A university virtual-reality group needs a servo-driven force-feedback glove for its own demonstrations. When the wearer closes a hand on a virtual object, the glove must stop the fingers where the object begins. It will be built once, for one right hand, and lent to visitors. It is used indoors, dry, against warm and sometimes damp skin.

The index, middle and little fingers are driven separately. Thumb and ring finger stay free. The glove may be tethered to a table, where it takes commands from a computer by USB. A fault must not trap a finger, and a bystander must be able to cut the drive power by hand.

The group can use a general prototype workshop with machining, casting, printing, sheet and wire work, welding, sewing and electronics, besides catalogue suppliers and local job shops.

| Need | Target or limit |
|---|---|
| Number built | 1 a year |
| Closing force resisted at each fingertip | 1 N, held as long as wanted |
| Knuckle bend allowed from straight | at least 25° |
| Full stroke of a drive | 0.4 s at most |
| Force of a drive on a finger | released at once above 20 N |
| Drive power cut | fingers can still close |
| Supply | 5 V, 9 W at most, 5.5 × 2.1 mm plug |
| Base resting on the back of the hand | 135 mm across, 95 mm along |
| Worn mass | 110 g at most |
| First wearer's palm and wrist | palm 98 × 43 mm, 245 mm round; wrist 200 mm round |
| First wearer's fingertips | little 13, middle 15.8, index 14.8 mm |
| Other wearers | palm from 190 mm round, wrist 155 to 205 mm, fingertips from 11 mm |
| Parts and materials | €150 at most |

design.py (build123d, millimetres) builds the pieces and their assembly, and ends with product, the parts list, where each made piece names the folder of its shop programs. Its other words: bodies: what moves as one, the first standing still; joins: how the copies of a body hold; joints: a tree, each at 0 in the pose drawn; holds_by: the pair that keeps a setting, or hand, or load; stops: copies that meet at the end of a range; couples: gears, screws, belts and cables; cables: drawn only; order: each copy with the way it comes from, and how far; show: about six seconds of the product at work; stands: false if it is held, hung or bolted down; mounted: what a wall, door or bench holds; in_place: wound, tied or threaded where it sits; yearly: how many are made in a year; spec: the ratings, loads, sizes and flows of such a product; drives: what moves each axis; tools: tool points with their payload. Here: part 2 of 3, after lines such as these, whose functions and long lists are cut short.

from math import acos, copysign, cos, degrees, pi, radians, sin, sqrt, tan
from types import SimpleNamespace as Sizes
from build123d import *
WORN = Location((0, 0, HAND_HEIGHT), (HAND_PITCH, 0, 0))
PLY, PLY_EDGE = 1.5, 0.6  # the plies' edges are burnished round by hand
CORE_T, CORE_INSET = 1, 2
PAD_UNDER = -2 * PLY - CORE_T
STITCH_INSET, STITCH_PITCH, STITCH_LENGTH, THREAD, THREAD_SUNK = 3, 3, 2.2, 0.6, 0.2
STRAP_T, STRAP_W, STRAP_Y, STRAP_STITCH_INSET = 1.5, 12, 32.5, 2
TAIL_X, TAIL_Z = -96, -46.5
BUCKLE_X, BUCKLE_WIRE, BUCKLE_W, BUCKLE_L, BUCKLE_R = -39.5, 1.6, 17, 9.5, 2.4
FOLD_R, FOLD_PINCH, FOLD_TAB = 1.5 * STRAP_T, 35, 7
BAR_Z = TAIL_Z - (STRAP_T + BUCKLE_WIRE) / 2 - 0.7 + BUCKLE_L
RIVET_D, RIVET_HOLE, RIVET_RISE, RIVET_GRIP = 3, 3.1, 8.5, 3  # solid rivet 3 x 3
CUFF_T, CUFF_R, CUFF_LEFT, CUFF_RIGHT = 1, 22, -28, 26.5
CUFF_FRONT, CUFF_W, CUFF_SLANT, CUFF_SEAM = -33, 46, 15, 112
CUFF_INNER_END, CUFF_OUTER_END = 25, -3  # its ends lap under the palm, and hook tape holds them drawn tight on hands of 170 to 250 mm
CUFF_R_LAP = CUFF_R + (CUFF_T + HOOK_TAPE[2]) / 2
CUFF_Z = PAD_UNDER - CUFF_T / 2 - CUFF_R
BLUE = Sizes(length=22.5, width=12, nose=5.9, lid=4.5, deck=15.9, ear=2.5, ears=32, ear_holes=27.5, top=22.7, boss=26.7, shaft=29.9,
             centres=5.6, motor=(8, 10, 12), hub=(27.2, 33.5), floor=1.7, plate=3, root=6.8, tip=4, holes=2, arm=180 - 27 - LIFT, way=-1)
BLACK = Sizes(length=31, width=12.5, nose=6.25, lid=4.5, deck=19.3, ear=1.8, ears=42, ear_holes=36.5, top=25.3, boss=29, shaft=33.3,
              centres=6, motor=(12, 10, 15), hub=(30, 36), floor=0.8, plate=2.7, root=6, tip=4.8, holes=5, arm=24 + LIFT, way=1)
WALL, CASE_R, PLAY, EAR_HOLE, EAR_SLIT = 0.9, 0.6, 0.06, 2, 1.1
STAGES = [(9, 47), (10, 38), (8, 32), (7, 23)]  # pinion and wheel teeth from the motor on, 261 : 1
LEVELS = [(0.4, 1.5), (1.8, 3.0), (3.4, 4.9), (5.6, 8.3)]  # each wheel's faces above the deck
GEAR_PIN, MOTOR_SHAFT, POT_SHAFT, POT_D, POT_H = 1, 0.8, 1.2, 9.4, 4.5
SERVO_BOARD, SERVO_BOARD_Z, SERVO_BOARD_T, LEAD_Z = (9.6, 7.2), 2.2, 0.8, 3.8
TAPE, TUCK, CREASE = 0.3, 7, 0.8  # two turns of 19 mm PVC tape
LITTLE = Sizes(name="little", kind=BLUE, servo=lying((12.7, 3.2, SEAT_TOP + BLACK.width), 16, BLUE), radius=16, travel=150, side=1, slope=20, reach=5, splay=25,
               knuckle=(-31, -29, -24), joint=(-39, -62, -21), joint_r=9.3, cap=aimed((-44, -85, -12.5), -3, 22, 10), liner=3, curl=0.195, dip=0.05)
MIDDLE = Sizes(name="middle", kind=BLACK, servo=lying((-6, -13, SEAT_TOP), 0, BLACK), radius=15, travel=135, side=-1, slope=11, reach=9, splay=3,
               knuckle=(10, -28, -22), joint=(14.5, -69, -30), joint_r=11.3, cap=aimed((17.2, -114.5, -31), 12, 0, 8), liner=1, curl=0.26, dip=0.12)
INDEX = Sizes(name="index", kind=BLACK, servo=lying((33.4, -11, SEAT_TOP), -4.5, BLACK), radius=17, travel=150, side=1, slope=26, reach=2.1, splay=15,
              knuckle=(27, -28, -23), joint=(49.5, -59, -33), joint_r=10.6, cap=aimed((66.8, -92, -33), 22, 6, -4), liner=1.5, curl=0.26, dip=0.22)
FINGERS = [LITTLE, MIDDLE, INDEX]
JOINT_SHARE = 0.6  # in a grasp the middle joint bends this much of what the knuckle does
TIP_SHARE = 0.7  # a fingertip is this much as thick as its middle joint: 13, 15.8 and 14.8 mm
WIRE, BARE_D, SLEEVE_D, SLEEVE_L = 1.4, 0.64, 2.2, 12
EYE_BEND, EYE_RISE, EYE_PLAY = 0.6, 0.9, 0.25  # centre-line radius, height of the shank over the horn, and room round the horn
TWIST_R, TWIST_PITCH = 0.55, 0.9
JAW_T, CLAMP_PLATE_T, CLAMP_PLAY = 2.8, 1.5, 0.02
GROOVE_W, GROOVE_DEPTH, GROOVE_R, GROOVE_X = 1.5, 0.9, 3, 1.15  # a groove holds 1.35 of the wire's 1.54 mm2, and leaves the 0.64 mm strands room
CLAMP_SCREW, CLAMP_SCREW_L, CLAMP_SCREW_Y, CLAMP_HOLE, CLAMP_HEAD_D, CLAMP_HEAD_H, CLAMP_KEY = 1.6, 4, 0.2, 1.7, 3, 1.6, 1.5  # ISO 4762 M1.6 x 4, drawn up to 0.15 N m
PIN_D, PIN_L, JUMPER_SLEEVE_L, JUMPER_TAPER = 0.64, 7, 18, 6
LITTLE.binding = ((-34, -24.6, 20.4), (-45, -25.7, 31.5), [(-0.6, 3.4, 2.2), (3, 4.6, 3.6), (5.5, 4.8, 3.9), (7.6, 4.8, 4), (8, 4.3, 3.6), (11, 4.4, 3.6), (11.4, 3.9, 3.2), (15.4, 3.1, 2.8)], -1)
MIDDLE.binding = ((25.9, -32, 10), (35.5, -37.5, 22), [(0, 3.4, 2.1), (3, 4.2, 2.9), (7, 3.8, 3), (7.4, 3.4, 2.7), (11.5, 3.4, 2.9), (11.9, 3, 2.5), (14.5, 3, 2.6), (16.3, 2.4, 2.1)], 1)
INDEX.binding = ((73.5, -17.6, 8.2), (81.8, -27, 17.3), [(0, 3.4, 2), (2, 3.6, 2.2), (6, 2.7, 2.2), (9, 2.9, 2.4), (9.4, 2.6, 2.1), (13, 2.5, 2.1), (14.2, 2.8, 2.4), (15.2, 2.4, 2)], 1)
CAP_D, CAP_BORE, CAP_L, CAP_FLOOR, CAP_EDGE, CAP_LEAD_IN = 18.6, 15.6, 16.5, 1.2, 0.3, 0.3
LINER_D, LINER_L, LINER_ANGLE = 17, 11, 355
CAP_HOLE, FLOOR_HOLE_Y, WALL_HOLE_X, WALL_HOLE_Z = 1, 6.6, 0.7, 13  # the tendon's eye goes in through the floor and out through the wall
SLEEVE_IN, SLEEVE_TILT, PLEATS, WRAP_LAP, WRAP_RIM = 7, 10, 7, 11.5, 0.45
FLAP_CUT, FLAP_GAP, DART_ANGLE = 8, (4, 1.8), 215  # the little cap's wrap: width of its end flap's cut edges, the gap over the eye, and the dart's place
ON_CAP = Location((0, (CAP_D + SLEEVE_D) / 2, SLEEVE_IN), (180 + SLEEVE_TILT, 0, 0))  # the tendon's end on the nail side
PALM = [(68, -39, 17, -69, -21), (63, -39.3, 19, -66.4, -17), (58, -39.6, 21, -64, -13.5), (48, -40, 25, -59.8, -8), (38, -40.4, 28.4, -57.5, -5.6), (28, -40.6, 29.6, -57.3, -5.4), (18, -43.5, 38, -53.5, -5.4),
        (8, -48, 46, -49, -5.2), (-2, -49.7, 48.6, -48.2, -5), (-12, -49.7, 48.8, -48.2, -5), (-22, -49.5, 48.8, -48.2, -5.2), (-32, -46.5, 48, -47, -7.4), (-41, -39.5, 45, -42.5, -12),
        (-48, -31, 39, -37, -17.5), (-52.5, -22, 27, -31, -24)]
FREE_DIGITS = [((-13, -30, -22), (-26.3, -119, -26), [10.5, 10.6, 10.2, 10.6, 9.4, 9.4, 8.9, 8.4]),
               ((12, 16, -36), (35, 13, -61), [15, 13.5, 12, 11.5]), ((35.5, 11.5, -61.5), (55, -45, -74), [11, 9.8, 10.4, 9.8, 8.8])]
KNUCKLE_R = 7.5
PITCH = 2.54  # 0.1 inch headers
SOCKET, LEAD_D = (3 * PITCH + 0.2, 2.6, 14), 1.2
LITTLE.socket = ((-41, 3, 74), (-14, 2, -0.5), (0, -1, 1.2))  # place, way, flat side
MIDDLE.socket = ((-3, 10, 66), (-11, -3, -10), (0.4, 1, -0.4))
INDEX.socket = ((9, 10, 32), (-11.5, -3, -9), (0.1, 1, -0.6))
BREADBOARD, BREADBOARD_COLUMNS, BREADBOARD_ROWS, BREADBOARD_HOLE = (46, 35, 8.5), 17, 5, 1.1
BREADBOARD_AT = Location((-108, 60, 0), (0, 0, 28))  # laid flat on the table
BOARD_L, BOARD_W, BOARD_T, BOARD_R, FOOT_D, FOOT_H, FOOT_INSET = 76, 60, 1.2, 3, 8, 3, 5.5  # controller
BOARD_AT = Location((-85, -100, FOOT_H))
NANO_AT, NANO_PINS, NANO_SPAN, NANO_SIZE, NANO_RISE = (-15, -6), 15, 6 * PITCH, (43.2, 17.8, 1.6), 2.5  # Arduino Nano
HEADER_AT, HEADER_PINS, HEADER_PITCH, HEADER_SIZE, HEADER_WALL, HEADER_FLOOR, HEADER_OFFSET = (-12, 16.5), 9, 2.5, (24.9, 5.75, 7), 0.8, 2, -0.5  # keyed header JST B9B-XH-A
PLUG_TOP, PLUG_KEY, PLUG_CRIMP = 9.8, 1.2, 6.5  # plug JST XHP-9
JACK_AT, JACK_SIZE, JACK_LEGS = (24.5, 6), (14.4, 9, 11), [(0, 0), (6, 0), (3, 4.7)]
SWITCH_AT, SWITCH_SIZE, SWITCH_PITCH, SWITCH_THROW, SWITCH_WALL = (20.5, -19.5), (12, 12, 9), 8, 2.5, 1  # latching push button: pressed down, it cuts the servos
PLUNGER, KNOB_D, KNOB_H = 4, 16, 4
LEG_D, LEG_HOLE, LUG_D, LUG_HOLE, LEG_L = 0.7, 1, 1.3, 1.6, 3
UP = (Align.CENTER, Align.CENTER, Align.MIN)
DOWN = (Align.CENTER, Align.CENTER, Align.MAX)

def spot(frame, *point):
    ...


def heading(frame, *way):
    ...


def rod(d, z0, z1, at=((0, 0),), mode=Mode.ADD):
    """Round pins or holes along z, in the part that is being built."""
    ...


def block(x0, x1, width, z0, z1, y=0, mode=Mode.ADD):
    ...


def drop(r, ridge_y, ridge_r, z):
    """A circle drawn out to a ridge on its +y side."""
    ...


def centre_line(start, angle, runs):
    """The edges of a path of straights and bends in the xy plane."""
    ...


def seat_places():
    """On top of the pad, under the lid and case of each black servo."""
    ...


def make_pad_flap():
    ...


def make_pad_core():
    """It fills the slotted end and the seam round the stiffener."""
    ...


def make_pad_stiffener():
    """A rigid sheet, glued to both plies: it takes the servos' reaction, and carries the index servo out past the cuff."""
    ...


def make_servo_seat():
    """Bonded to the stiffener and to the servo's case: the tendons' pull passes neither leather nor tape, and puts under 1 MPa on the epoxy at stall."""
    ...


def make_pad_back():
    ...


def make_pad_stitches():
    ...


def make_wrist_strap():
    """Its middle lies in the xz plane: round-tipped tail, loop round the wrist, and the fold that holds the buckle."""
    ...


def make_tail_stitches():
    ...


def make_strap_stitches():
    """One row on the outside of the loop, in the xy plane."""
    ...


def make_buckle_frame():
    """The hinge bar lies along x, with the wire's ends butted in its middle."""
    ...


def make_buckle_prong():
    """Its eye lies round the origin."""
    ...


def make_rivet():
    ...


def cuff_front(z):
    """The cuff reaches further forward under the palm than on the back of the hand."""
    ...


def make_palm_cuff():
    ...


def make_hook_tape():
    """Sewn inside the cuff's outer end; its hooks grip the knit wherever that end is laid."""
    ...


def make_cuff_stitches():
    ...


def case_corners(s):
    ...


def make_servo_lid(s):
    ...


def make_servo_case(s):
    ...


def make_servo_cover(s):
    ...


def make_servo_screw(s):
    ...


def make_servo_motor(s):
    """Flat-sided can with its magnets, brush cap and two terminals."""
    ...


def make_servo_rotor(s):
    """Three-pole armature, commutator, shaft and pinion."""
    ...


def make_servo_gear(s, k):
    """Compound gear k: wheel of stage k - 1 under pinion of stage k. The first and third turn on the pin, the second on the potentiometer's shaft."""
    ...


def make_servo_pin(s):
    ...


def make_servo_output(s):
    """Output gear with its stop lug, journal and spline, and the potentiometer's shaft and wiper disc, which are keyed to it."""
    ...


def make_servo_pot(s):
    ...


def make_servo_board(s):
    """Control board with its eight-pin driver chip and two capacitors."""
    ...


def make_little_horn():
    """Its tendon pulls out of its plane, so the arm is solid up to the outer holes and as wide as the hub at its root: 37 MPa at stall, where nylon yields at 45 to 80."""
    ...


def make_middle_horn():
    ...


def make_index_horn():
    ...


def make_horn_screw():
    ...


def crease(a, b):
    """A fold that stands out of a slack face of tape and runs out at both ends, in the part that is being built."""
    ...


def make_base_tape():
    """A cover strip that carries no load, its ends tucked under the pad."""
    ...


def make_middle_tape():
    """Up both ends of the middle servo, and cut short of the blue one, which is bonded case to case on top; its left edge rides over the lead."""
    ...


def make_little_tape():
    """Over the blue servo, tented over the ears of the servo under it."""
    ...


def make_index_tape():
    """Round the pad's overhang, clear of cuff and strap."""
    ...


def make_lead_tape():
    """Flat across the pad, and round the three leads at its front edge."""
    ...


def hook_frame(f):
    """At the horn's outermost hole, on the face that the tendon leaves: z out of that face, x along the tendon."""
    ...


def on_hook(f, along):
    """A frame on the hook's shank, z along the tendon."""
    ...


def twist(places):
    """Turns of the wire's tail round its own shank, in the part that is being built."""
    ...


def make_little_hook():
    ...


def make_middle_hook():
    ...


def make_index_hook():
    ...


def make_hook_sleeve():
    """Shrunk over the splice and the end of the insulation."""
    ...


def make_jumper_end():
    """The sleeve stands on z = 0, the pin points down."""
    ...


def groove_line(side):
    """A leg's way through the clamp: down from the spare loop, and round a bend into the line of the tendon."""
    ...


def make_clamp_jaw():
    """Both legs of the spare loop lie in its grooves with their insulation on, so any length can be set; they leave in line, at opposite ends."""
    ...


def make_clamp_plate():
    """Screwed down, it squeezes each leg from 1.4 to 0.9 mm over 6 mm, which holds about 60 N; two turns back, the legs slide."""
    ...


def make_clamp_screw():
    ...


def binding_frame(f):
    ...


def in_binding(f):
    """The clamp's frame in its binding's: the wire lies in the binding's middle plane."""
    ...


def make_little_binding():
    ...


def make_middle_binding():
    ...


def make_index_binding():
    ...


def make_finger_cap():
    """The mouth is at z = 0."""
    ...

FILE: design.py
def liner(f):
    """A strip of foam, rolled and drawn at its free thickness. It lies between the cap's shoulder and the wrap's rim."""
    with BuildPart() as ring:
        with BuildSketch(Plane.XZ):
            with Locations((LINER_D / 2, 0)):
                Rectangle(f.liner, LINER_L, align=(Align.MAX, Align.MIN))
        revolve(axis=Axis.Z, revolution_arc=LINER_ANGLE)
    return ring.part


def make_little_liner():
    return liner(LITTLE)


def make_middle_liner():
    return liner(MIDDLE)


def make_index_liner():
    return liner(INDEX)


def make_tendon_end():
    """In the cap's frame: the bared wire runs over the closed end, in through the floor and out through the wall, and is twisted on itself into a closed eye."""
    y, z = (CAP_D + BARE_D) / 2 + 0.03, CAP_L + BARE_D / 2 + 0.03
    neck, rim = spot(ON_CAP, 0, 0, -0.3), Vector(0, y, CAP_L - 1)
    turns = [Plane(neck, x_dir=(1, 0, 0), z_dir=rim - neck).offset(0.4 + TWIST_PITCH * k) for k in range(3)]
    with BuildPart() as end:
        with BuildLine() as path:
            FilletPolyline(spot(ON_CAP, 0, 0, SLEEVE_L / 2), neck, rim, (0, y, z), (0, FLOOR_HOLE_Y, z), (0, FLOOR_HOLE_Y, CAP_L - CAP_FLOOR - 0.5), (WALL_HOLE_X, FLOOR_HOLE_Y, WALL_HOLE_Z),
                           (WALL_HOLE_X, y, WALL_HOLE_Z), (WALL_HOLE_X, y + 0.2, turns[-1].origin.Z), radius=EYE_BEND)
        with BuildSketch(Plane(ON_CAP).offset(SLEEVE_L / 2)):
            Circle(BARE_D / 2)
        sweep(path=path.line)
        twist(turns)
    return end.part


def cap_wrap(pleated):
    """Tape round the cap and the tendon's end, its last turn lapped short of the tip; it is pleated over the tip, or folded over it in one flap with a dart."""
    r, slope, over = CAP_D / 2, tan(radians(SLEEVE_TILT)), CAP_D / 2 - FLOOR_HOLE_Y + BARE_D
    ridge = [(z, r + SLEEVE_D / 2 + (SLEEVE_IN - z) * slope, SLEEVE_D / 2 + 0.04) for z in (0, SLEEVE_IN + 0.3)] + [(WRAP_LAP, r + 0.7, 0.9), (CAP_L - CAP_EDGE / 2, r + BARE_D / 2, BARE_D / 2 + 0.06)]
    layers = [(*row, TAPE) for row in ridge[:3]] + [(WRAP_LAP + 0.05, *ridge[2][1:], TAPE / 2), (*ridge[3], TAPE / 2)]
    with BuildPart() as wrap:
        crown = drop(r - 0.1, r + 0.1, 0.5, CAP_L + TAPE)
        add(Solid.make_loft([drop(r + t, y, q + t, z) for z, y, q, t in layers] + [crown], ruled=True))
        with BuildSketch(Plane.XY.offset(CAP_L + TAPE / 2)):
            if pleated:
                with PolarLocations(r - 0.6, PLEATS, 10):
                    Polygon((0.2, -1.3), (0.2, 1.3), (-3.2, 2.4), align=None)
            else:
                Circle(r + TAPE)
                Rectangle(FLAP_CUT, 2 * (r + 1.5 * TAPE))
        extrude(amount=1.3 * TAPE)
        if not pleated:
            dart = Vector(r + TAPE / 2, 0).rotate(Axis.Z, DART_ANGLE)
            crease(dart + (0, 0, WRAP_LAP + TAPE), dart + (0, 0, CAP_L - TAPE))
        with Locations(Plane((0, r + BARE_D + TAPE / 2, CAP_L + BARE_D / 2), z_dir=(0, -1, 0))):  # ridge over the eye
            rod(BARE_D + 2 * TAPE, 0, over + BARE_D + TAPE)
        with Locations((0, r + BARE_D + 0.05, CAP_L + BARE_D + 0.05)):
            Box(BARE_D + 0.06, over + BARE_D, 2 * BARE_D, align=(Align.CENTER, Align.MAX, Align.MAX), mode=Mode.SUBTRACT)
        add(Solid.make_loft([drop(r, y, q, z) for z, y, q in ridge] + [drop(r - CAP_EDGE / 2, r + 0.2, 0.3, CAP_L)], ruled=True), mode=Mode.SUBTRACT)
        if not pleated:
            with Locations((0, r + BARE_D / 2, CAP_L + TAPE / 4)):
                Box(FLAP_GAP[0], SLEEVE_D, FLAP_GAP[1], align=(Align.CENTER, Align.MIN, Align.MAX), mode=Mode.SUBTRACT)
        with BuildSketch():  # turned in over the rim, which shuts cap and liner in
            Circle(r + TAPE / 2)
            Circle(LINER_D / 2 - WRAP_RIM, mode=Mode.SUBTRACT)
        extrude(amount=-TAPE)
    return wrap.part


def make_cap_wrap():
    return cap_wrap(True)


def make_little_wrap():
    return cap_wrap(False)


# ---------------------------------------------------------------- the wearer's hand
def digit(root, end, radii, socket=0):
    """A finger from root to end, turned through radii at even steps, with a round end; it starts round, or with a socket of that radius."""
    root, end = Vector(root), Vector(end)
    length, start = (end - root).length, socket / 4
    flank = [(r, start + (length - start) * k / (len(radii) - 1)) for k, r in enumerate(radii)]
    with BuildPart() as part:
        with BuildSketch(Plane.XZ):
            with BuildLine():
                if socket:
                    flank[0] = (sqrt(socket ** 2 - start ** 2), start)
                    RadiusArc((0, socket), flank[0], socket)
                else:
                    RadiusArc((0, -radii[0]), flank[0], -radii[0])
                Spline(flank, tangents=((0, 1), (0, 1)))
                RadiusArc(flank[-1], (0, length + radii[-1]), -radii[-1])
                Line((0, length + radii[-1]), (0, socket or -radii[0]))
            make_face()
        revolve(axis=Axis.Z)
    way = (end - root).normalized()
    return Plane(root, x_dir=Vector(0, 0, -1) + way * way.Z, z_dir=way) * part.part


def palm_section(y, x0, x1, z0, z1):
    """Flat above and below, round at both sides."""
    r = (z1 - z0) / 2
    flat = x1 - x0 - 2 * r
    outline = Wire(centre_line(((x0 + x1) / 2, z0), 0, [flat / 2, (180, r), flat, (180, r), flat / 2]))
    points = [(p.X, y, p.Y) for p in (outline @ (k / 24) for k in range(24))]
    return Wire([Edge.make_spline(points, periodic=True, parameters=list(range(25)))])


def first_bone(f, more=0):
    return digit(f.knuckle, f.joint, [r + more for r in (KNUCKLE_R, f.joint_r - 0.2, f.joint_r - 0.3, f.joint_r)])


def make_hand():
    with BuildPart() as hand:
        add(Solid.make_loft([palm_section(*row) for row in PALM]))
        for bone in FREE_DIGITS:
            add(digit(*bone))
        for f in FINGERS:
            add(first_bone(f, 0.1), mode=Mode.SUBTRACT)
    return hand.part


def knuckle(f):
    """The first bone of a capped finger."""
    with BuildPart() as part:
        add(first_bone(f))
    return part.part


def make_little_knuckle():
    return knuckle(LITTLE)


def make_middle_knuckle():
    return knuckle(MIDDLE)


def make_index_knuckle():
    return knuckle(INDEX)


def fingertip(f):
    """The two outer bones of a capped finger, about its middle joint; the tip reaches the cap's floor."""
    cap, r, tip = Pos(-Vector(f.joint)) * f.cap, f.joint_r, TIP_SHARE * f.joint_r
    with BuildPart() as part:
        add(digit((0, 0, 0), spot(cap, 0, 0, CAP_L - CAP_FLOOR - tip - 0.1), [r, r - 1.1, r - 1.3, (r + tip) / 2 - 0.4, tip], r + 0.1))
        with BuildSketch(Plane(cap).offset(-TAPE)):
            Circle(CAP_D)
            Circle(tip, mode=Mode.SUBTRACT)
        extrude(amount=CAP_L + TAPE, mode=Mode.SUBTRACT)
    return part.part


def make_little_finger():
    return fingertip(LITTLE)


def make_middle_finger():
    return fingertip(MIDDLE)


def make_index_finger():
    return fingertip(INDEX)


# ---------------------------------------------------------------- tether and controller
def socket_frame(f):
    """z runs from the lead to the jumpers, x across the three ways."""
    at, way, flat = (Vector(v) for v in f.socket)
    return Plane(at, x_dir=way.cross(flat), z_dir=way).location


def make_servo_socket():
    width, thickness, length = SOCKET
    ways = [(k * PITCH, 0) for k in (-1, 0, 1)]
    with BuildPart() as socket:
        block(-width / 2, width / 2, thickness, 0, length)
        chamfer(socket.edges().filter_by(Axis.Z).group_by(Axis.Y)[0], 0.5)
        rod(PIN_D, length - PIN_L, length, ways, Mode.SUBTRACT)
        rod(LEAD_D + 0.3, 0, length - PIN_L, ways, Mode.SUBTRACT)
        for x, _ in ways:  # latch windows
            block(x - 0.75, x + 0.75, 0.6, 7, 10.5, thickness / 2, Mode.SUBTRACT)
    return socket.part


def tie_point(column, row):
    """A hole of the breadboard: rows count outward from the trough, to either side."""
    return (column - (BREADBOARD_COLUMNS - 1) / 2) * PITCH, copysign(abs(row) + 0.5, row) * PITCH


def make_breadboard():
    length, width, height = BREADBOARD
    holes = [tie_point(c, side * (r + 1)) for c in range(BREADBOARD_COLUMNS) for r in range(BREADBOARD_ROWS) for side in (-1, 1)]
    with BuildPart() as board:
        with BuildSketch():
            RectangleRounded(length, width, 1)
        extrude(amount=height)
        block(4 - length / 2, length / 2 - 4, 2.5, height - 2, height, mode=Mode.SUBTRACT)
        with Locations([(x, y, height) for x, y in holes]):
            Box(BREADBOARD_HOLE, BREADBOARD_HOLE, 1.5, align=DOWN, mode=Mode.SUBTRACT)
        rod(PIN_D, 1, height, [tie_point(*p) for p in STRIPS], Mode.SUBTRACT)
    return board.part


STRIPS = [(k, row) for k in range(3) for row in (-3, -5)]  # a clip strip for each servo joins its red jumper and its fused feed
NANO_LEGS = [((k - (NANO_PINS - 1) / 2) * PITCH, y * NANO_SPAN / 2) for y in (-1, 1) for k in range(NANO_PINS)]
HEADER_LEGS = [((k - (HEADER_PINS - 1) / 2) * HEADER_PITCH, 0) for k in range(HEADER_PINS)]
SWITCH_LEGS = [(k * SWITCH_PITCH / 2, 0) for k in (1, -1)]
FEET = [(x * (BOARD_L / 2 - FOOT_INSET), y * (BOARD_W / 2 - FOOT_INSET)) for x in (-1, 1) for y in (-1, 1)]


def make_controller_board():
    with BuildPart() as board:
        with BuildSketch():
            RectangleRounded(BOARD_L, BOARD_W, BOARD_R)
            for at, legs, hole in ((NANO_AT, NANO_LEGS, LEG_HOLE), (HEADER_AT, HEADER_LEGS, LEG_HOLE), (JACK_AT, JACK_LEGS, LUG_HOLE), (SWITCH_AT, SWITCH_LEGS, LUG_HOLE)):
                with Locations(at), Locations(legs):
                    Circle(hole / 2, mode=Mode.SUBTRACT)
        extrude(amount=BOARD_T)
    return board.part


def make_microcontroller():
    """The module on its two pin strips, USB socket to -x."""
    length, width, thickness = NANO_SIZE
    top = NANO_RISE + thickness
    with BuildPart() as nano:
        block(-length / 2, length / 2, width, NANO_RISE, top)
        for y in (-1, 1):
            block(-NANO_PINS * PITCH / 2, NANO_PINS * PITCH / 2, PITCH - 0.1, 0, NANO_RISE, y * NANO_SPAN / 2)
        rod(LEG_D, -LEG_L, top + 1, NANO_LEGS)
        block(-length / 2 - 1.5, -length / 2 + 7.7, 7.7, top, top + 4)
        block(-length / 2 - 1.5, -length / 2 + 5, 6.9, top + 0.4, top + 3.6, mode=Mode.SUBTRACT)
        with Locations((-3, 0, top)):
            Box(7, 7, 1, rotation=(0, 0, 45), align=UP)
        block(6, 9.5, 6, top, top + 2)
    return nano.part


def plug_keys(width, top, mode):
    """The plug's two ribs, or their slots in the header's one wall."""
    with Locations([(x, HEADER_OFFSET - HEADER_SIZE[1] / 2, HEADER_FLOOR) for x, _ in (HEADER_LEGS[0], HEADER_LEGS[-1])]):
        Box(width, HEADER_WALL + 0.1, top - HEADER_FLOOR, align=(Align.CENTER, Align.MIN, Align.MIN), mode=mode)


def make_header():
    length, width, height = HEADER_SIZE
    with BuildPart() as header:
        block(-length / 2, length / 2, width, 0, height, HEADER_OFFSET)
        block(HEADER_WALL - length / 2, length / 2 - HEADER_WALL, width - 2 * HEADER_WALL, HEADER_FLOOR, height, HEADER_OFFSET, Mode.SUBTRACT)
        chamfer(header.faces().sort_by(Axis.Z)[-1].inner_wires()[0].edges(), 0.3)
        plug_keys(PLUG_KEY + 0.2, height, Mode.SUBTRACT)
        rod(PIN_D, -LEG_L, PLUG_CRIMP - 0.5, HEADER_LEGS)
    return header.part


def make_harness_plug():
    """In the header's frame: the jumpers and feeds are crimped into it, and it goes in one way only."""
    length, width, height = HEADER_SIZE
    with BuildPart() as plug:
        block(HEADER_WALL - length / 2, length / 2 - HEADER_WALL, width - 2 * HEADER_WALL, HEADER_FLOOR, PLUG_TOP, HEADER_OFFSET)
        chamfer(plug.edges().group_by(Axis.Z)[0], 0.3)
        block(-length / 2, length / 2, width - 2 * HEADER_WALL, PLUG_TOP - 1, PLUG_TOP, HEADER_OFFSET)
        plug_keys(PLUG_KEY, height, Mode.ADD)
        rod(PIN_D, HEADER_FLOOR, PLUG_CRIMP, HEADER_LEGS, Mode.SUBTRACT)
        rod(WIRE + 0.2, PLUG_CRIMP, PLUG_TOP, HEADER_LEGS, Mode.SUBTRACT)
    return plug.part


def make_supply_jack():
    """Its mouth looks to +x."""
    length, width, height = JACK_SIZE
    with BuildPart() as jack:
        block(-0.7, length - 0.7, width, 0, height)
        fillet(jack.edges().filter_by(Axis.X).group_by(Axis.Z)[-1], 3.5)
        block(length - 4.2, length - 0.7, width, 0, height)
        with Locations(Plane((length - 0.7, 0, 6.5), z_dir=(-1, 0, 0))):
            Cylinder(3.15, 9.5, align=UP, mode=Mode.SUBTRACT)
        with Locations(Plane((length - 2, 0, 6.5), z_dir=(-1, 0, 0))):
            Cylinder(1, 9, align=UP)
        rod(LUG_D, -LEG_L, 2, JACK_LEGS)
    return jack.part


def make_stop_switch():
    length, width, height = SWITCH_SIZE
    with BuildPart() as switch:
        block(-length / 2, length / 2, width, 0, height)
        chamfer(switch.edges().filter_by(Axis.Z), 0.5)
        block(-PLUNGER - 0.05, PLUNGER + 0.05, 2 * PLUNGER + 0.1, height - 3 * SWITCH_WALL - SWITCH_THROW, height - SWITCH_WALL, mode=Mode.SUBTRACT)
        block(-PLUNGER / 2 - 0.05, PLUNGER / 2 + 0.05, PLUNGER + 0.1, height - SWITCH_WALL, height, mode=Mode.SUBTRACT)
        rod(LUG_D, -LEG_L, 0, SWITCH_LEGS)
    return switch.part


def make_stop_knob():
    """The plunger with its wide red head, standing up: the servos have power."""
    height = SWITCH_SIZE[2]
    head = height + SWITCH_THROW + 1
    with BuildPart() as knob:
        block(-PLUNGER, PLUNGER, 2 * PLUNGER, height - 3 * SWITCH_WALL, height - SWITCH_WALL)
        block(-PLUNGER / 2, PLUNGER / 2, PLUNGER, height - SWITCH_WALL, head)
        rod(KNOB_D, head, head + KNOB_H)
        fillet(knob.edges().group_by(Axis.Z)[-1], KNOB_H / 2)
    return knob.part


def make_foot():
    with BuildPart() as foot:
        Cone(FOOT_D / 2 - 0.65, FOOT_D / 2, FOOT_H, align=DOWN)
    return foot.part


def on_board(at, z=BOARD_T):
    return BOARD_AT * Pos(*at, z)


SOCKET_ENDS = [socket_frame(f) * Pos(k * PITCH, 0, SOCKET[2]) for f in FINGERS for k in (1, 0, -1)]  # ground, supply, signal; all sleeves are pushed home
STRIP_ENDS = [BREADBOARD_AT * Pos(*tie_point(*p), BREADBOARD[2]) for p in STRIPS]  # jumper and feed of each servo
PLUG_WAYS = [on_board(HEADER_AT) * Pos(x, y) for x, y in HEADER_LEGS]  # signal, feed and ground of each servo

# ---------------------------------------------------------------- cables
RED, WHITE, BLACK_PVC, GREEN, BROWN, ORANGE = (f"{c} plastic" for c in ("#d0262a", "#e6e0cc", "#141414", "#1f7a62", "#5a2e1c", "#e8861c"))
# Lead routes: place of the middle core, and the side on which the ground core lies. On the hand in the pad frame, then hanging in the product frame.
LITTLE.lead = ([((7.4, 10.3, 18.6), (0, 0, -1)), ((11, 13.6, 17.6), (0, 0, -1)), ((15, 11, 18.8), (0, 0, -1)), ((17.4, 4, 20.8), (0, 0, -1)), ((19.6, -4, 20.8), (0, 0, -1)), ((20.4, -13, 21.4), (0, 0, -1)),
                ((18.8, -21.5, 21.6), (0.2, 0.5, -1)), ((16.6, -28, 18.6), (0.2, 0.6, -1)), ((13, -33, 14), (-0.2, 0.7, -0.7)), ((6.5, -36.5, 8.5), (-0.4, 1, -0.2)), ((0, -38, 4.2), (0, 1, 0)), ((-6, -39, 3.4), (0, 1, 0)),
                ((-15, -41.5, 1.6), (0, 1, 0)), ((-25, -43.4, -0.4), (0, 1, 0.6)), ((-33, -49, -5.6), (-0.7, 0.6, 0.2)), ((-43, -53.5, -13), (-1, 0.3, 0)), ((-53, -59, -21), (-1, 0.3, 0)), ((-56, -61, -32), (-1, 0, 0)),
                ((-50, -58, -46), (-0.3, 1, 0.6)), ((-35, -53, -62), (0.4, 1, 0.3))],
               [((-20, -13, 84), (0.5, 1, 0.6)), ((-14, -8, 77), (0.3, 1, 0.7)), ((-20, -2, 74), (0, 1, 0.8)), ((-32, 1.5, 74), (0, 1, 0.8))], (BROWN, RED, ORANGE))
MIDDLE.lead = ([((-1.8, -22, 5), (-0.7, 0, -0.7)), ((-1.2, -26, 1.4), (-1, 0, 0)), ((-1.4, -31, 0.8), (-1, 0, 0)), ((-3.5, -36, 0.8), (-1, 0.7, 0)), ((-9, -39.4, 1), (-0.3, 1, 0)), ((-17, -41.4, 1.6), (0, 1, 0)),
                ((-25, -42.8, 1), (0, 1, 0.2)), ((-32, -44.8, -1.6), (-0.3, 1, 0.5)), ((-41, -45.6, -7), (-0.8, 0.6, 0.3)), ((-47.5, -47, -14), (-1, 0.3, 0)), ((-50, -50, -24), (-1, 0.3, 0)), ((-48, -49, -37), (-1, 0.3, -0.3)),
                ((-38, -49, -50), (-0.3, -0.5, -1))],
               [((-19, -6, 98), (0.3, -1, -0.3)), ((-4, 6, 83), (1, -0.6, 0)), ((1.5, 11, 73), (1, -0.7, -0.5))], (BLACK_PVC, RED, WHITE))
INDEX.lead = ([((36.6, -22, 5), (-0.5, 0, -1)), ((35.6, -27, 2.8), (-1, 0.3, -0.4)), ((32.5, -31.5, 1.6), (-0.7, 1, 0)), ((27, -32.8, 1.5), (0, 1, 0)), ((19, -33.4, 2.2), (0, 1, 0)), ((9, -35.6, 3), (-0.2, 1, 0)),
               ((1, -40, 3.4), (-0.3, 1, 0)), ((-6, -42.4, 2.2), (0, 1, 0)), ((-15, -42.6, 2.2), (0, 0, -1)), ((-25, -42, 2.6), (0, -1, -0.4)), ((-34.5, -43, -0.8), (0.3, -1, -0.5)), ((-42, -44, -6.6), (0.6, -0.7, -0.5)),
               ((-51, -44, -16.5), (0.7, -0.7, -0.3)), ((-56, -43.5, -25), (1, -0.7, 0)), ((-55.5, -43.5, -34), (0.3, -1, -0.3)), ((-48.5, -42, -45), (-0.3, -1, -0.4)), ((-36, -38, -57), (-0.3, -1, -0.4))],
              [((-9, 2, 88), (-0.3, -1, -0.4)), ((9, 11, 66), (0.3, -1, 0)), ((17, 13, 48), (1, -0.7, 0)), ((14, 11.4, 37), (1, -0.5, -0.7))], (BLACK_PVC, RED, WHITE))
# Tendon routes in the pad frame: from the eye to the binding, the spare loop, the end of the binding's tail, and the bow of its slack
LITTLE.tendon = ([(-28.2, -3, 26.4), (-30.6, -10, 24), (-32.6, -16, 22.2)], [(-50, -23, 38), (-55, -20.5, 45), (-59.5, -22, 47.6), (-61.8, -26.5, 45.5), (-59, -29.6, 41.5), (-52, -27.6, 37)],
                 (-34.2, -31, 17.2), (-37, -57, 1.6), WHITE)
MIDDLE.tendon = ([], [(39, -38, 27), (42.5, -40, 32.5), (46.2, -43, 33.5), (46.4, -45, 29), (41.5, -42.4, 24)], (24.9, -38.6, 6.2), (22.2, -74, -9.5), RED)
INDEX.tendon = ([], [(86, -28.5, 24.5), (91, -31, 32.5), (94.6, -34, 36.5), (95.2, -37.5, 34), (91.5, -38, 26.5), (86, -33, 20)], (71.9, -21.9, 3.8), (66.4, -56, -11.5), RED)
# Jumper routes in the product frame: ground, supply and signal of each servo; then the three feeds
JUMPERS = [[(-81, 4, 74), (-94, -3, 69), (-108, -22, 61), (-108, -58, 50)], [(-86, 10, 74), (-101, 14, 75), (-113, 22, 67), (-120, 33, 48)], [(-88, 6, 73), (-109, 0, 78), (-130, -10, 76), (-146, -28, 70), (-134, -62, 52)],
           [(-36, -6, 37), (-53, -25, 39), (-80, -58, 38)], [(-36, 1, 39), (-49, 2, 32), (-77, 8, 27), (-104, 22, 35)], [(-43, -4, 46), (-67, -25, 48), (-92, -58, 44)],
           [(-24, -6, 6), (-42, -32, 14), (-70, -64, 30)], [(-27, 0, 7), (-52, 2, 4), (-86, 18, 18), (-105, 33, 34)], [(-36, -8, 12), (-58, -30, 24), (-78, -62, 34)]]
FEEDS = [[(-125 + 3 * k, 24, 32), (-130 + 3 * k, -12, 12), (-112 + 6 * k, -60, 28)] for k in range(3)]


def cable(d, finish, points, straight=(), bodies=None):
    """A cable that flows through the points; straight lists (index, direction) where a sleeve or a notch guides it."""
    points = [Vector(p) for p in points]
    steps = [(b - a).normalized() for a, b in zip(points, points[1:])]
    lengths = [(b - a).length for a, b in zip(points, points[1:])]
    ways = [steps[0], *(a * q + b * p for a, b, p, q in zip(steps, steps[1:], lengths, lengths[1:])), steps[-1]]
    for k, way in straight:
        ways[k] = way
    return {"d": d, "finish": finish, "through": [[body, p, way.normalized()] for body, p, way in zip(bodies or ["glove"] * len(points), points, ways)]}


def lead(f):
    """The three cores of a servo's lead, from its control board to its socket."""
    on_hand, hanging, colours = f.lead
    route = [(spot(WORN, *p), heading(WORN, *side)) for p, side in on_hand] + [(Vector(p), Vector(side)) for p, side in hanging]
    servo, socket, cores = WORN * f.servo, socket_frame(f), []
    for k, colour in zip((1, 0, -1), colours):
        inside = [spot(servo, x, -k * LEAD_D, LEAD_Z) for x in (-3, -f.kind.nose - 0.3)]
        points = inside + [p + side.normalized() * k * LEAD_D for p, side in route] + [spot(socket, k * PITCH, 0, z) for z in (-0.5, SOCKET[2] - PIN_L)]
        cores.append(cable(LEAD_D, colour, points, [(1, heading(servo, -1, 0, 0)), (-2, heading(socket, 0, 0, 1))]))
    return cores

def servo_wires(f):
    s, servo = f.kind, WORN * f.servo
    pot = [cable(0.5, RED, [spot(servo, 3.6, y, z) for z in (s.deck - WALL - POT_H - 1.5, SERVO_BOARD_Z + SERVO_BOARD_T)]) for y in (-1.6, 0, 1.6)]
    return pot + [cable(0.5, WHITE, [spot(servo, x, y, SERVO_BOARD_Z - 0.3) for x in (2 * s.centres - 0.4, 4)]) for y in (-2.5, 2.5)]


def tendon(f):
    """One wire: from the horn's eye through one groove of the clamp, round the spare loop, whose legs cross, back through the other groove and free through the air to the cap."""
    lead_in, loop, leaving, bow, colour = f.tendon
    start, knot, end = WORN * hook_frame(f), WORN * binding_frame(f), WORN * f.cap * ON_CAP
    height, along, stem = f.binding[2][-1][0], heading(knot, 1, 0, 0), heading(knot, 0, 0, 1)
    shank = [(start * on_hook(f, x)).position for x in ([1.5, f.reach] if f is LITTLE else [1.5, f.reach + SLEEVE_L / 2, f.reach + SLEEVE_L])] + [spot(WORN, *p) for p in lead_in]
    up, down = ([*(spot(knot, p.X, 0, p.Y) for p in (groove_line(k)[1] @ t for t in (1, 0.5, 0))), spot(knot, k * GROOVE_X, 0, height), spot(knot, 0, k * WIRE / 2, height + 1.5 * WIRE)] for k in (-1, 1))
    upper = shank + up + [spot(WORN, *p) for p in loop[::-1]] + down[::-1] + [spot(WORN, *leaving)]
    mouth, bow = spot(end, 0, 0, SLEEVE_L), spot(WORN, *bow)
    bent = mouth + (heading(end, 0, 0, 1) + (bow - mouth).normalized()) * 2 * WIRE
    points = [spot(start, 0, 0, 0), *upper, bow, bent, mouth, spot(end, 0, 0, SLEEVE_L / 2)]
    guided = [(0, heading(start, 0, 0, 1)), (len(shank) - len(lead_in), heading(start * on_hook(f, 0), 0, 0, 1)), (-2, heading(end, 0, 0, -1))]
    guided += [(len(shank) + 1, along), (len(shank) + 3, stem), (len(shank) + 4, stem), (-9, -stem), (-8, -stem), (-6, along)]
    return [cable(WIRE, colour, points, guided, [f"{f.name} {body}" for body in ["horn"] + ["tendon"] * len(upper) + ["bone", "finger", "cap", "cap"]])]


def jumper(colour, one, route, other):
    """Each end is a frame with the heights of the wire's end and of the mouth that it leaves by."""
    (a, *first), (b, *last) = one, other
    return cable(WIRE, colour, [*(spot(a, 0, 0, z) for z in first), *route, *(spot(b, 0, 0, z) for z in last[::-1])], [(1, heading(a, 0, 0, 1)), (-2, heading(b, 0, 0, -1))])


def jumpers():
    sockets, strips = ([(end, JUMPER_SLEEVE_L / 2, JUMPER_SLEEVE_L) for end in ends] for ends in (SOCKET_ENDS, STRIP_ENDS))
    ways = [(way, PLUG_CRIMP, PLUG_TOP) for way in PLUG_WAYS]
    far_ends = [end for k in range(3) for end in (ways[3 * k + 2], strips[2 * k], ways[3 * k])]
    return [jumper(*way) for way in zip([BLACK_PVC, RED, GREEN] * 3, sockets, JUMPERS, far_ends)] + [jumper(RED, *way) for way in zip(strips[1::2], FEEDS, ways[1::3])]


if __name__ == "__main__":
    def servo_places(s, x=0, y=0):
        return [WORN * f.servo * Pos(x, y) for f in FINGERS if f.kind is s]

    def servo_screws(s):
        return [place * Pos(corner) for place in servo_places(s) for corner in case_corners(s)]

    def copies(places, piece):
        return [place * piece for place in places]

    buckle = WORN * Pos(BUCKLE_X, STRAP_Y, BAR_Z)
    clamps = [WORN * binding_frame(f) * in_binding(f) for f in FINGERS]
    seams = [Pos(CUFF_LEFT, 0, CUFF_Z) * Rot(Y=CUFF_SEAM - 180) * Pos(Z=CUFF_R + CUFF_T / 2)]
    seams += [Pos(x, 0, PAD_UNDER - CUFF_T) * Rot(Y=180) for x in (CUFF_LEFT, CUFF_RIGHT)]  # two rows sew the cuff to the pad
    assembly = Compound(children=[
        WORN * Pos(Z=PAD_UNDER) * make_pad_back(),  # Pad back-1
        WORN * Pos(Z=-PLY - CORE_T) * make_pad_core(),  # Pad core-1
        WORN * Pos(Z=-PLY - CORE_T) * make_pad_stiffener(),  # Pad stiffener-1
        WORN * Pos(Z=-PLY) * make_pad_flap(),  # Pad flap-1
        *copies([WORN * Pos(Z=-PLY) * place for place in seat_places()], make_servo_seat()),  # Servo seat
        WORN * make_pad_stitches(),  # Pad stitches-1
        WORN * make_palm_cuff(),  # Palm cuff-1
        WORN * Pos(CUFF_OUTER_END + STITCH_INSET, cuff_front(CUFF_Z - CUFF_R_LAP) + CUFF_W / 2, CUFF_Z - CUFF_R - CUFF_T / 2) * make_hook_tape(),  # Hook tape-1
        *copies([WORN * Pos(Y=cuff_front(seam.position.Z)) * seam * Rot(Z=90) for seam in seams], make_cuff_stitches()),  # Cuff stitches
        WORN * Pos(Y=STRAP_Y) * make_wrist_strap(),  # Wrist strap-1
        WORN * Pos(0, STRAP_Y, TAIL_Z + STRAP_T / 2) * make_tail_stitches(),  # Tail stitches-1
        *copies([WORN * Pos(Y=STRAP_Y + k * (STRAP_W / 2 - STRAP_STITCH_INSET)) * Rot(X=90) for k in (-1, 1)], make_strap_stitches()),  # Strap stitches
        buckle * Plane((0, 0, 0), x_dir=(0, 1, 0), z_dir=(-1, 0, 0)).location * make_buckle_frame(),  # Buckle frame-1
        buckle * Plane((0, 0, 0), x_dir=(0, 0, 1), z_dir=(0, 1, 0)).location * make_buckle_prong(),  # Buckle prong-1
        buckle * Pos(-FOLD_R - STRAP_T / 2, 0, RIVET_RISE) * Rot(Y=-90) * make_rivet(),  # Rivet-1
        *copies(servo_places(BLUE), make_servo_lid(BLUE)),  # Blue lid
        *copies(servo_places(BLUE), make_servo_case(BLUE)),  # Blue case
        *copies(servo_places(BLUE), make_servo_cover(BLUE)),  # Blue cover
        *copies(servo_screws(BLUE), make_servo_screw(BLUE)),  # Blue case screw
        *copies(servo_places(BLUE), make_servo_motor(BLUE)),  # Blue motor
        *copies(servo_places(BLUE, 2 * BLUE.centres), make_servo_rotor(BLUE)),  # Blue rotor
        *copies(servo_places(BLUE, BLUE.centres), make_servo_gear(BLUE, 1)),  # Blue first gear
        *copies(servo_places(BLUE), make_servo_gear(BLUE, 2)),  # Blue second gear
        *copies(servo_places(BLUE, BLUE.centres), make_servo_gear(BLUE, 3)),  # Blue third gear
        *copies(servo_places(BLUE, BLUE.centres), make_servo_pin(BLUE)),  # Blue gear pin
        *copies(servo_places(BLUE), make_servo_output(BLUE)),  # Blue output gear
        *copies(servo_places(BLUE), make_servo_pot(BLUE)),  # Blue potentiometer
        *copies(servo_places(BLUE), make_servo_board(BLUE)),  # Blue control board
        *copies(servo_places(BLACK), make_servo_lid(BLACK)),  # Black lid
        *copies(servo_places(BLACK), make_servo_case(BLACK)),  # Black case
        *copies(servo_places(BLACK), make_servo_cover(BLACK)),  # Black cover
        *copies(servo_screws(BLACK), make_servo_screw(BLACK)),  # Black case screw
        *copies(servo_places(BLACK), make_servo_motor(BLACK)),  # Black motor
        *copies(servo_places(BLACK, 2 * BLACK.centres), make_servo_rotor(BLACK)),  # Black rotor
        *copies(servo_places(BLACK, BLACK.centres), make_servo_gear(BLACK, 1)),  # Black first gear
        *copies(servo_places(BLACK), make_servo_gear(BLACK, 2)),  # Black second gear
        *copies(servo_places(BLACK, BLACK.centres), make_servo_gear(BLACK, 3)),  # Black third gear
        *copies(servo_places(BLACK, BLACK.centres), make_servo_pin(BLACK)),  # Black gear pin
        *copies(servo_places(BLACK), make_servo_output(BLACK)),  # Black output gear
        *copies(servo_places(BLACK), make_servo_pot(BLACK)),  # Black potentiometer
        *copies(servo_places(BLACK), make_servo_board(BLACK)),  # Black control board
        WORN * LITTLE.servo * make_little_horn(),  # Little horn-1
        WORN * MIDDLE.servo * make_middle_horn(),  # Middle horn-1
        WORN * INDEX.servo * make_index_horn(),  # Index horn-1
        *copies([WORN * f.servo * Pos(Z=f.kind.shaft + f.kind.floor) for f in FINGERS], make_horn_screw()),  # Horn screw
        WORN * make_base_tape(),  # Base tape-1
        WORN * make_middle_tape(),  # Middle tape-1
        WORN * make_little_tape(),  # Little tape-1
        WORN * make_index_tape(),  # Index tape-1
        WORN * make_lead_tape(),  # Lead tape-1
        WORN * hook_frame(LITTLE) * make_little_hook(),  # Little hook-1
        WORN * hook_frame(MIDDLE) * make_middle_hook(),  # Middle hook-1
        WORN * hook_frame(INDEX) * make_index_hook(),  # Index hook-1
        *copies([WORN * hook_frame(f) * on_hook(f, f.reach) for f in (MIDDLE, INDEX)] + [WORN * f.cap * ON_CAP for f in FINGERS], make_hook_sleeve()),  # Hook sleeve
        *copies(clamps, make_clamp_jaw()),  # Clamp jaw
        *copies(clamps, make_clamp_plate()),  # Clamp plate
        *copies([clamp * Pos(0, CLAMP_SCREW_Y, CLAMP_PLATE_T) for clamp in clamps], make_clamp_screw()),  # Clamp screw
        WORN * binding_frame(LITTLE) * make_little_binding(),  # Little binding-1
        WORN * binding_frame(MIDDLE) * make_middle_binding(),  # Middle binding-1
        WORN * binding_frame(INDEX) * make_index_binding(),  # Index binding-1
        *copies([WORN * f.cap for f in FINGERS], make_finger_cap()),  # Finger cap
        WORN * LITTLE.cap * Rot(Z=90) * make_little_liner(),  # Little liner-1
        WORN * MIDDLE.cap * Rot(Z=90) * make_middle_liner(),  # Middle liner-1
        WORN * INDEX.cap * Rot(Z=90) * make_index_liner(),  # Index liner-1
        WORN * LITTLE.cap * make_little_wrap(),  # Little wrap-1
        *copies([WORN * f.cap for f in (MIDDLE, INDEX)], make_cap_wrap()),  # Cap wrap
        *copies([WORN * f.cap for f in FINGERS], make_tendon_end()),  # Tendon end
        WORN * make_hand(),  # Hand-1
        WORN * make_little_knuckle(),  # Little knuckle-1
        WORN * make_middle_knuckle(),  # Middle knuckle-1
        WORN * make_index_knuckle(),  # Index knuckle-1
        WORN * Pos(LITTLE.joint) * make_little_finger(),  # Little finger-1
        WORN * Pos(MIDDLE.joint) * make_middle_finger(),  # Middle finger-1
        WORN * Pos(INDEX.joint) * make_index_finger(),  # Index finger-1
        *copies([socket_frame(f) for f in FINGERS], make_servo_socket()),  # Servo socket
        *copies(SOCKET_ENDS + STRIP_ENDS, make_jumper_end()),  # Jumper end
        BREADBOARD_AT * make_breadboard(),  # Breadboard-1
        BOARD_AT * make_controller_board(),  # Controller board-1
        on_board(NANO_AT) * make_microcontroller(),  # Microcontroller-1
        on_board(HEADER_AT) * make_header(),  # Header-1
        on_board(HEADER_AT) * make_harness_plug(),  # Harness plug-1
        on_board(JACK_AT) * make_supply_jack(),  # Supply jack-1
        on_board(SWITCH_AT) * make_stop_switch(),  # Stop switch-1
        on_board(SWITCH_AT) * make_stop_knob(),  # Stop knob-1
        *copies([on_board(at, 0) for at in FEET], make_foot()),  # Foot
    ])

# ---------------------------------------------------------------- product
LEATHER, RED_TAPE, THREAD_GREEN, NYLON, STEEL = "#86c12c plastic", "#c3201c plastic", "#b4d254 plastic", "#ece6d2 plastic", "zinc steel"
RATIO = [wheel / pinion for pinion, wheel in STAGES]
TRAIN = ["rotor", "first gear", "second gear", "third gear", "output gear"]
STALL_TORQUE, SPEED = 0.16, 500  # N m at 4.8 V, 0.12 s for 60 degrees
FINGERTIP_KG = 0.1  # each finger is held against 1 N at its tip for as long as wanted


def servo_pieces(name, unit, shell, grams):
    parts = [("lid", shell, "ABS"), ("case", shell, "ABS"), ("cover", shell, "ABS"), ("case screw", STEEL, "cold-heading steel C10C"), ("motor", STEEL, "steel DC01"), ("rotor", "brass", "brass C360"),
             *((gear, "white plastic", "acetal (POM)") for gear in TRAIN[1:]), ("gear pin", STEEL, "steel C45"), ("potentiometer", "#58b85c plastic", "PA6"), ("control board", "#14602c plastic", "FR4")]
    return {f"{name} {part}": bought(unit, finish, material, grams=g) for (part, finish, material), g in zip(parts, grams)}


def bought(name, finish, material, **more):
    return {"bought": name, "finish": finish, "material": material, **more}


def servo_part(f, part):
    return f"Blue {part}-1" if f is LITTLE else f"Black {part}-{FINGERS.index(f)}"


def servo_unit(f):
    k = 0 if f is LITTLE else FINGERS.index(f) - 1
    screws = [servo_part(f, "case screw").rpartition("-")[0] + f"-{4 * k + n + 1}" for n in range(4)]
    return [servo_part(f, part) for part in ("lid", "case", "cover", "motor", "gear pin", "potentiometer", "control board", *TRAIN)] + screws


def hinge(name, on, moves, frame, at, axis, **more):
    return {"name": name, "type": "hinge", "on": on, "moves": moves, "at": spot(WORN * frame, *at), "axis": heading(WORN * frame, *axis), **more}


def above(*way):
    return heading(WORN, *way)


def greatest_pull(f):
    """Stall torque over the tendon's lever about the servo's shaft, which is shortest at the start of travel: about 37 N, against 70 N that the wire bears."""
    hole = spot(hook_frame(f), 0, 0, EYE_RISE)
    way = (spot(f.cap * ON_CAP, 0, 0, SLEEVE_L) - hole).normalized()
    return 1000 * STALL_TORQUE / abs((hole - f.servo.position).cross(way).dot(heading(f.servo, 0, 0, 1)))


bodies, joints, couples, drives, joins, servo_steps, eye_steps, cap_steps, knot_steps = {"glove": []}, [], [], [], [], [], [], [], []
for n, f in enumerate(FINGERS, 1):
    s, title, axis = f.kind, f.name.title(), (0, 0, f.kind.way)
    horn_copy, screw, knot, finger = f"{title} horn-1", f"Horn screw-{n}", f"{title} binding-1", f"{title} finger-1"
    cap, lining, end, end_sleeve = f"Finger cap-{n}", f"{title} liner-1", f"Tendon end-{n}", f"Hook sleeve-{n + 2}"
    wrap, clamp = "Little wrap-1" if f is LITTLE else f"Cap wrap-{n - 1}", [f"Clamp {part}-{n}" for part in ("jaw", "plate", "screw")]
    hooked = [f"{title} hook-1"] + ([] if f is LITTLE else [f"Hook sleeve-{n - 1}"])
    train = [f"{f.name} {part}" for part in TRAIN[:4]] + [f.name]
    bodies |= {f"{f.name} horn": [servo_part(f, "output gear"), horn_copy, screw], f"{f.name} tendon": [*hooked, *clamp, knot],
               f"{f.name} bone": [f"{title} knuckle-1"], f"{f.name} finger": [finger], f"{f.name} cap": [cap, lining, wrap, end, end_sleeve]}
    joints += [hinge(f.name, "glove", f"{f.name} horn", f.servo, (0, 0, s.boss), axis, range=[0, f.travel]),
               hinge(f"{f.name} hook", f"{f.name} horn", f"{f.name} tendon", hook_frame(f), (0, 0, -s.plate / 2), (0, 0, f.side * s.way), slack=True),  # a wire eye in its hole
               hinge(f"{f.name} knuckle", "glove", f"{f.name} bone", Pos(f.knuckle), (0, 0, 0), Vector(0, 0, 1).cross(Vector(f.joint) - Vector(f.knuckle)).normalized()),
               hinge(f"{f.name} bend", f"{f.name} bone", f"{f.name} finger", Pos(f.joint) * Rot(*f.cap.orientation), (0, 0, 0), (1, 0, 0)),
               {**hinge(f"{f.name} cap off", f"{f.name} finger", f"{f.name} cap", f.cap, (0, 0, CAP_L / 4), (0, 0, 1)), "type": "slide", "range": [0, CAP_L], "comes_out": True, "holds_by": [lining, finger]}]
    # The tendon only pulls: the wearer closes the finger as far as the horn pays out, and the two inner tendons then slide over the pad's front edge.
    # Each time the glove is put on, with the horn at 0 and the finger straight, the clamp is eased and the tendon set 1.5 to 4 mm slack, so that no servo pulls that finger past straight.
    # The spare loop gives 20 mm more, and takes up any length. The pay-out goes with the horn's cosine; with these even ratios the taut way from horn to cap changes by about 3 mm either way
    couples += [{"follows": f"{f.name} {joint}", "drive": f.name, "ratio": round(ratio, 3), "cable": True} for joint, ratio in (("hook", f.dip - 1), ("knuckle", f.curl), ("bend", JOINT_SHARE * f.curl))]
    for k, x in reversed(list(enumerate((2 * s.centres, s.centres, 0, s.centres)))):
        bodies[train[k]] = [servo_part(f, TRAIN[k])]
        joints.append(hinge(train[k], "glove", train[k], f.servo, (x, 0, s.deck + LEVELS[k][0]), axis))
        couples.append({"follows": train[k], "drive": train[k + 1], "ratio": -RATIO[k], "between": [servo_part(f, TRAIN[k]), servo_part(f, TRAIN[k + 1])], "unit": True})
    drives.append({"joint": f.name, "by": [servo_part(f, "case"), servo_part(f, "output gear")], "rated": STALL_TORQUE / 2, "peak": STALL_TORQUE, "speed": SPEED, "brake": False})
    joins += [[end, cap, "linked"], [end_sleeve, end, "glue"], [knot, clamp[0], "glue"], [wrap, lining, "glue"], *([sleeve, hooked[0], "glue"] for sleeve in hooked[1:])]
    joins.append([wrap, end_sleeve, "glue"])  # the wrap sticks to the cap too, but PP takes adhesive poorly and only the turned-in rim is counted
    out = heading(WORN * f.servo, 0, 0, 1)
    servo_steps.append({"group": f"{f.name} servo", "steps": [{"put": servo_unit(f)}, {"put": [horn_copy], "from": out, "travel": 10}, {"put": [screw], "from": out, "travel": 12}]})
    eye_steps += [{"group": f"{f.name} thimble", "steps": [{"put": [cap]}, {"put": [end], "in_place": "threaded"}, {"put": [end_sleeve], "from": heading(WORN * f.cap * ON_CAP, 0, 0, 1), "travel": 15},
                                                            {"put": [lining], "from": heading(WORN * f.cap, 0, 0, -1), "travel": 15}, {"put": [wrap], "in_place": "wound"}]},
                  {"put": hooked[:1], "in_place": "threaded"}, *({"put": [sleeve], "from": heading(WORN * hook_frame(f) * on_hook(f, 0), 0, 0, 1), "travel": 15} for sleeve in hooked[1:])]
    cap_steps.append({"put": [f"@{f.name} thimble"], "from": heading(WORN * f.cap, 0, 0, 1), "travel": 25})
    knot_steps += [{"group": f"{f.name} clamp", "steps": [{"put": clamp[:1]}, *({"put": [part], "from": heading(WORN * binding_frame(f) * in_binding(f), 0, 0, 1), "travel": 10} for part in clamp[1:])]},
                   {"put": [f"@{f.name} clamp"], "from": heading(WORN * binding_frame(f), 0, 0, 1), "travel": 30}, {"put": [knot], "in_place": "wound"}]

TAPE_NAME, SWITCH_NAME = "PVC insulating tape 19 x 0.15, cut from the roll", "latching push-button switch 12 x 12 for boards, 3 A 30 V DC, 16 mm red head"
ON_BOARD = ["Microcontroller-1", "Header-1", "Supply jack-1", "Stop switch-1"]
product = {
    "name": "Three-finger tendon force-feedback glove",
    "yearly": 1,  # a one-off prototype
    "pieces": {
        "Pad flap": {"folder": "pad_flap", "material": "leather", "finish": LEATHER},
        "Pad core": {"folder": "pad_core", "material": "foam", "finish": "black rubber"},
        "Pad stiffener": {"folder": "pad_stiffener", "material": "phenolic laminate", "finish": "#6b3f22 plastic"},
        "Servo seat": {"folder": "servo_seat", "material": "phenolic laminate", "finish": "#6b3f22 plastic"},
        "Pad back": {"folder": "pad_back", "material": "leather", "finish": LEATHER},
        "Wrist strap": {"folder": "wrist_strap", "material": "leather", "finish": LEATHER},
        "Palm cuff": {"folder": "palm_cuff", "material": "fabric", "finish": "#62a636 rubber"},  # matt knit
        "Buckle frame": {"folder": "buckle_frame", "material": "stainless steel 304", "finish": "stainless steel"},
        "Buckle prong": {"folder": "buckle_prong", "material": "stainless steel 304", "finish": "stainless steel"},
        "Finger cap": {"folder": "finger_cap", "material": "PP", "finish": "white plastic"},
        **{f"{f.name.title()} liner": {"folder": f"{f.name}_liner", "material": "foam", "finish": "black rubber"} for f in FINGERS},
        "Clamp jaw": {"folder": "clamp_jaw", "material": "aluminium 6061-T6", "finish": "aluminium"},
        "Clamp plate": {"folder": "clamp_plate", "material": "aluminium 6061-T6", "finish": "aluminium"},
        "Clamp screw": {"bought": "ISO4762 M1.6x4"},
        "Controller board": {"folder": "controller_board", "material": "FR4", "finish": "green plastic"},
        "Rivet": {"bought": "RIVET 3x3", "finish": "chrome"},
        **{f"{part} stitches": bought("polyester sewing thread Tex 70", THREAD_GREEN, "fabric", flexible=True) for part in ("Pad", "Tail", "Strap")},
        "Cuff stitches": bought("polyester sewing thread Tex 45", "#3c7a2c plastic", "fabric", flexible=True),
        "Hook tape": bought("sew-on hook tape 20 mm, cut from the roll", "#62a636 rubber", "fabric"),
        **servo_pieces("Blue", "SG90 micro servo 4.8 V 0.6 A 0.16 N m with 261:1 spur gearbox", "#16309c plastic", (0.5, 0.9, 1, 0.1, 3.4, 1.3, 0.1, 0.1, 0.15, 0.4, 0.05, 0.4, 0.3)),
        **servo_pieces("Black", "31 mm mini servo 4.8 V 0.6 A 0.16 N m with 261:1 spur gearbox", "#1c1c1c plastic", (0.65, 1.5, 2, 0.1, 5, 2.4, 0.1, 0.1, 0.15, 0.4, 0.05, 0.4, 0.3)),
        "Little horn": bought("single-arm servo horn 16 mm, arm 3 thick, 21-tooth spline", NYLON, "PA6"),
        "Middle horn": bought("single-arm servo horn 15 mm, 21-tooth spline", NYLON, "PA6"),
        "Index horn": bought("double-arm servo horn 17 mm, 21-tooth spline", NYLON, "PA6"),
        "Horn screw": {"bought": "TAPPING 2.2x6.5"},
        **{name: bought(TAPE_NAME, RED_TAPE, "PVC", flexible=True) for name in ("Base tape", "Middle tape", "Little tape", "Index tape", "Lead tape", "Cap wrap", "Little wrap")},
        **{f"{f.name.title()} binding": bought(TAPE_NAME, RED_TAPE, "PVC") for f in FINGERS},
        **{name: bought("stranded tinned wire 22 AWG, stripped end", STEEL, "copper") for name in ("Little hook", "Middle hook", "Index hook", "Tendon end")},
        "Hook sleeve": bought("adhesive-lined heat-shrink tube 3 / 1, cut from the roll", BLACK_PVC, "PVC"),
        "Jumper end": bought("jumper wire 22 AWG with moulded 7 mm pin end", BLACK_PVC, "PVC"),
        **{name: bought("wearer's right hand", "#c98d62 paint", "silicone", prop=True)
           for name in ("Hand", *(f"{f.name.title()} {bone}" for f in FINGERS for bone in ("knuckle", "finger")))},
        "Servo socket": bought("3-way servo socket, 2.54 mm pitch, 3 A", BLACK_PVC, "PA6"),
        "Breadboard": bought("solderless breadboard, 170 points, 2 A", "#ece6d2 plastic", "ABS", grams=13),
        "Microcontroller": bought("Arduino Nano module 5 V", "#175a9c plastic", "FR4", grams=6),
        "Header": bought("keyed 9-way header JST B9B-XH-A, 3 A", NYLON, "PA6"),
        "Harness plug": bought("keyed 9-way crimp plug JST XHP-9, 3 A", NYLON, "PA6"),
        "Supply jack": bought("barrel jack 5.5 x 2.1 for boards, 5 A", BLACK_PVC, "PA6"),
        "Stop switch": bought(SWITCH_NAME, STEEL, "PA6"),
        "Stop knob": bought(SWITCH_NAME, "red plastic", "PA6"),
        "Foot": {"bought": "FOOT 8x3"},
    },
    "bodies": {**bodies, "stop knob": ["Stop knob-1"]},
    "joins": joins + [
        ["Pad core-1", "Pad back-1", "sew"], ["Pad flap-1", "Pad core-1", "sew"], ["Palm cuff-1", "Pad back-1", "sew"], ["Wrist strap-1", "Pad back-1", "sew"],
        ["Pad stiffener-1", "Pad back-1", "glue"], ["Pad flap-1", "Pad stiffener-1", "glue"], ["Hook tape-1", "Palm cuff-1", "sew"],
        ["Pad stitches-1", "Pad flap-1", "sew"], *([f"Cuff stitches-{k}", "Palm cuff-1", "sew"] for k in (1, 2, 3)), *([f"{row}", "Wrist strap-1", "sew"] for row in ("Tail stitches-1", "Strap stitches-1", "Strap stitches-2")),
        ["Buckle prong-1", "Buckle frame-1", "linked"],
        # Under the tape, epoxy joins stiffener, seats and servo cases
        *([f"Servo seat-{k}", other, "glue"] for k in (1, 2) for other in ("Pad stiffener-1", f"Black case-{k}")), ["Blue case-1", "Black case-1", "glue"],
        # The tape is self-adhesive, and goes round the pad.
        *([f"{name} tape-1", "Pad back-1", "glue"] for name in ("Base", "Middle", "Index", "Lead")),
        ["Middle tape-1", "Black case-1", "glue"], ["Index tape-1", "Black case-2", "glue"], ["Little tape-1", "Blue case-1", "glue"], ["Little tape-1", "Middle tape-1", "glue"],
        # The pins plug into spring contacts and pull out by hand
        *([f"Jumper end-{k}", socket, "press"] for k, socket in enumerate([f"Servo socket-{k // 3 + 1}" for k in range(9)] + ["Breadboard-1"] * len(STRIPS), 1)), ["Harness plug-1", "Header-1", "press"],
        *([part, "Controller board-1", "solder"] for part in ON_BOARD), *([f"Foot-{k + 1}", "Controller board-1", "glue"] for k in range(4))],
    "joints": joints + [{"name": "stop", "type": "slide", "on": "glove", "moves": "stop knob", "at": spot(on_board(SWITCH_AT), 0, 0, 5), "axis": [0, 0, -1], "range": [0, SWITCH_THROW], "holds_by": ["Stop knob-1", "Stop switch-1"]}],
    "stops": [{"joint": "stop", "at": at, "between": ["Stop knob-1", "Stop switch-1"]} for at in (0, SWITCH_THROW)],
    "couples": couples,
    "drives": drives,
    "tools": [{"on": f"Finger cap-{n}", "at": spot(WORN * f.cap, 0, 0, CAP_L), "payload_kg": FINGERTIP_KG} for n, f in enumerate(FINGERS, 1)],

    # Servo rail: 5 V 3 A plug-in supply > jack > 2 A fuse, protection diode > stop button > a resettable fuse for each servo (holds 0.75 A, trips at 1.5 A, 0.29 R at most)
    #   > header pins 2, 5, 8 > red feed > its own breadboard strip > red jumper (0.3 A at rated torque, 0.6 A at stall, 1.8 A in all).
    # Logic rail: 5 V 50 mA from the computer's USB or, through a diode, from ahead of the stop button.
    # Signals: D11, D10, D9 > 220 R > header pins 1, 4, 7 > green jumpers > little, middle and index servo.
    # Returns: black jumpers > header pins 3, 6, 9 > 0.22 R 0.5 W shunts > common ground; A0, A1, A2 read the shunts.
    #   The controller pays a tendon out at once when current and horn angle give a pull of over 15 N; also when its servo takes over 0.3 A for 2 s, or 0.25 A over a minute, and when commands cease.
    #   The fuses guard the leads against a short; the controller guards the motors against a long stall, and its watchdog stops the pulses if it hangs.
    # In each servo the lead ends on the control board, which drives the motor (two white wires) and reads the potentiometer (three red wires). There are no brakes, fans or other sensors.
    "cables": [c for f in FINGERS for c in lead(f) + servo_wires(f) + tendon(f)] + jumpers(),
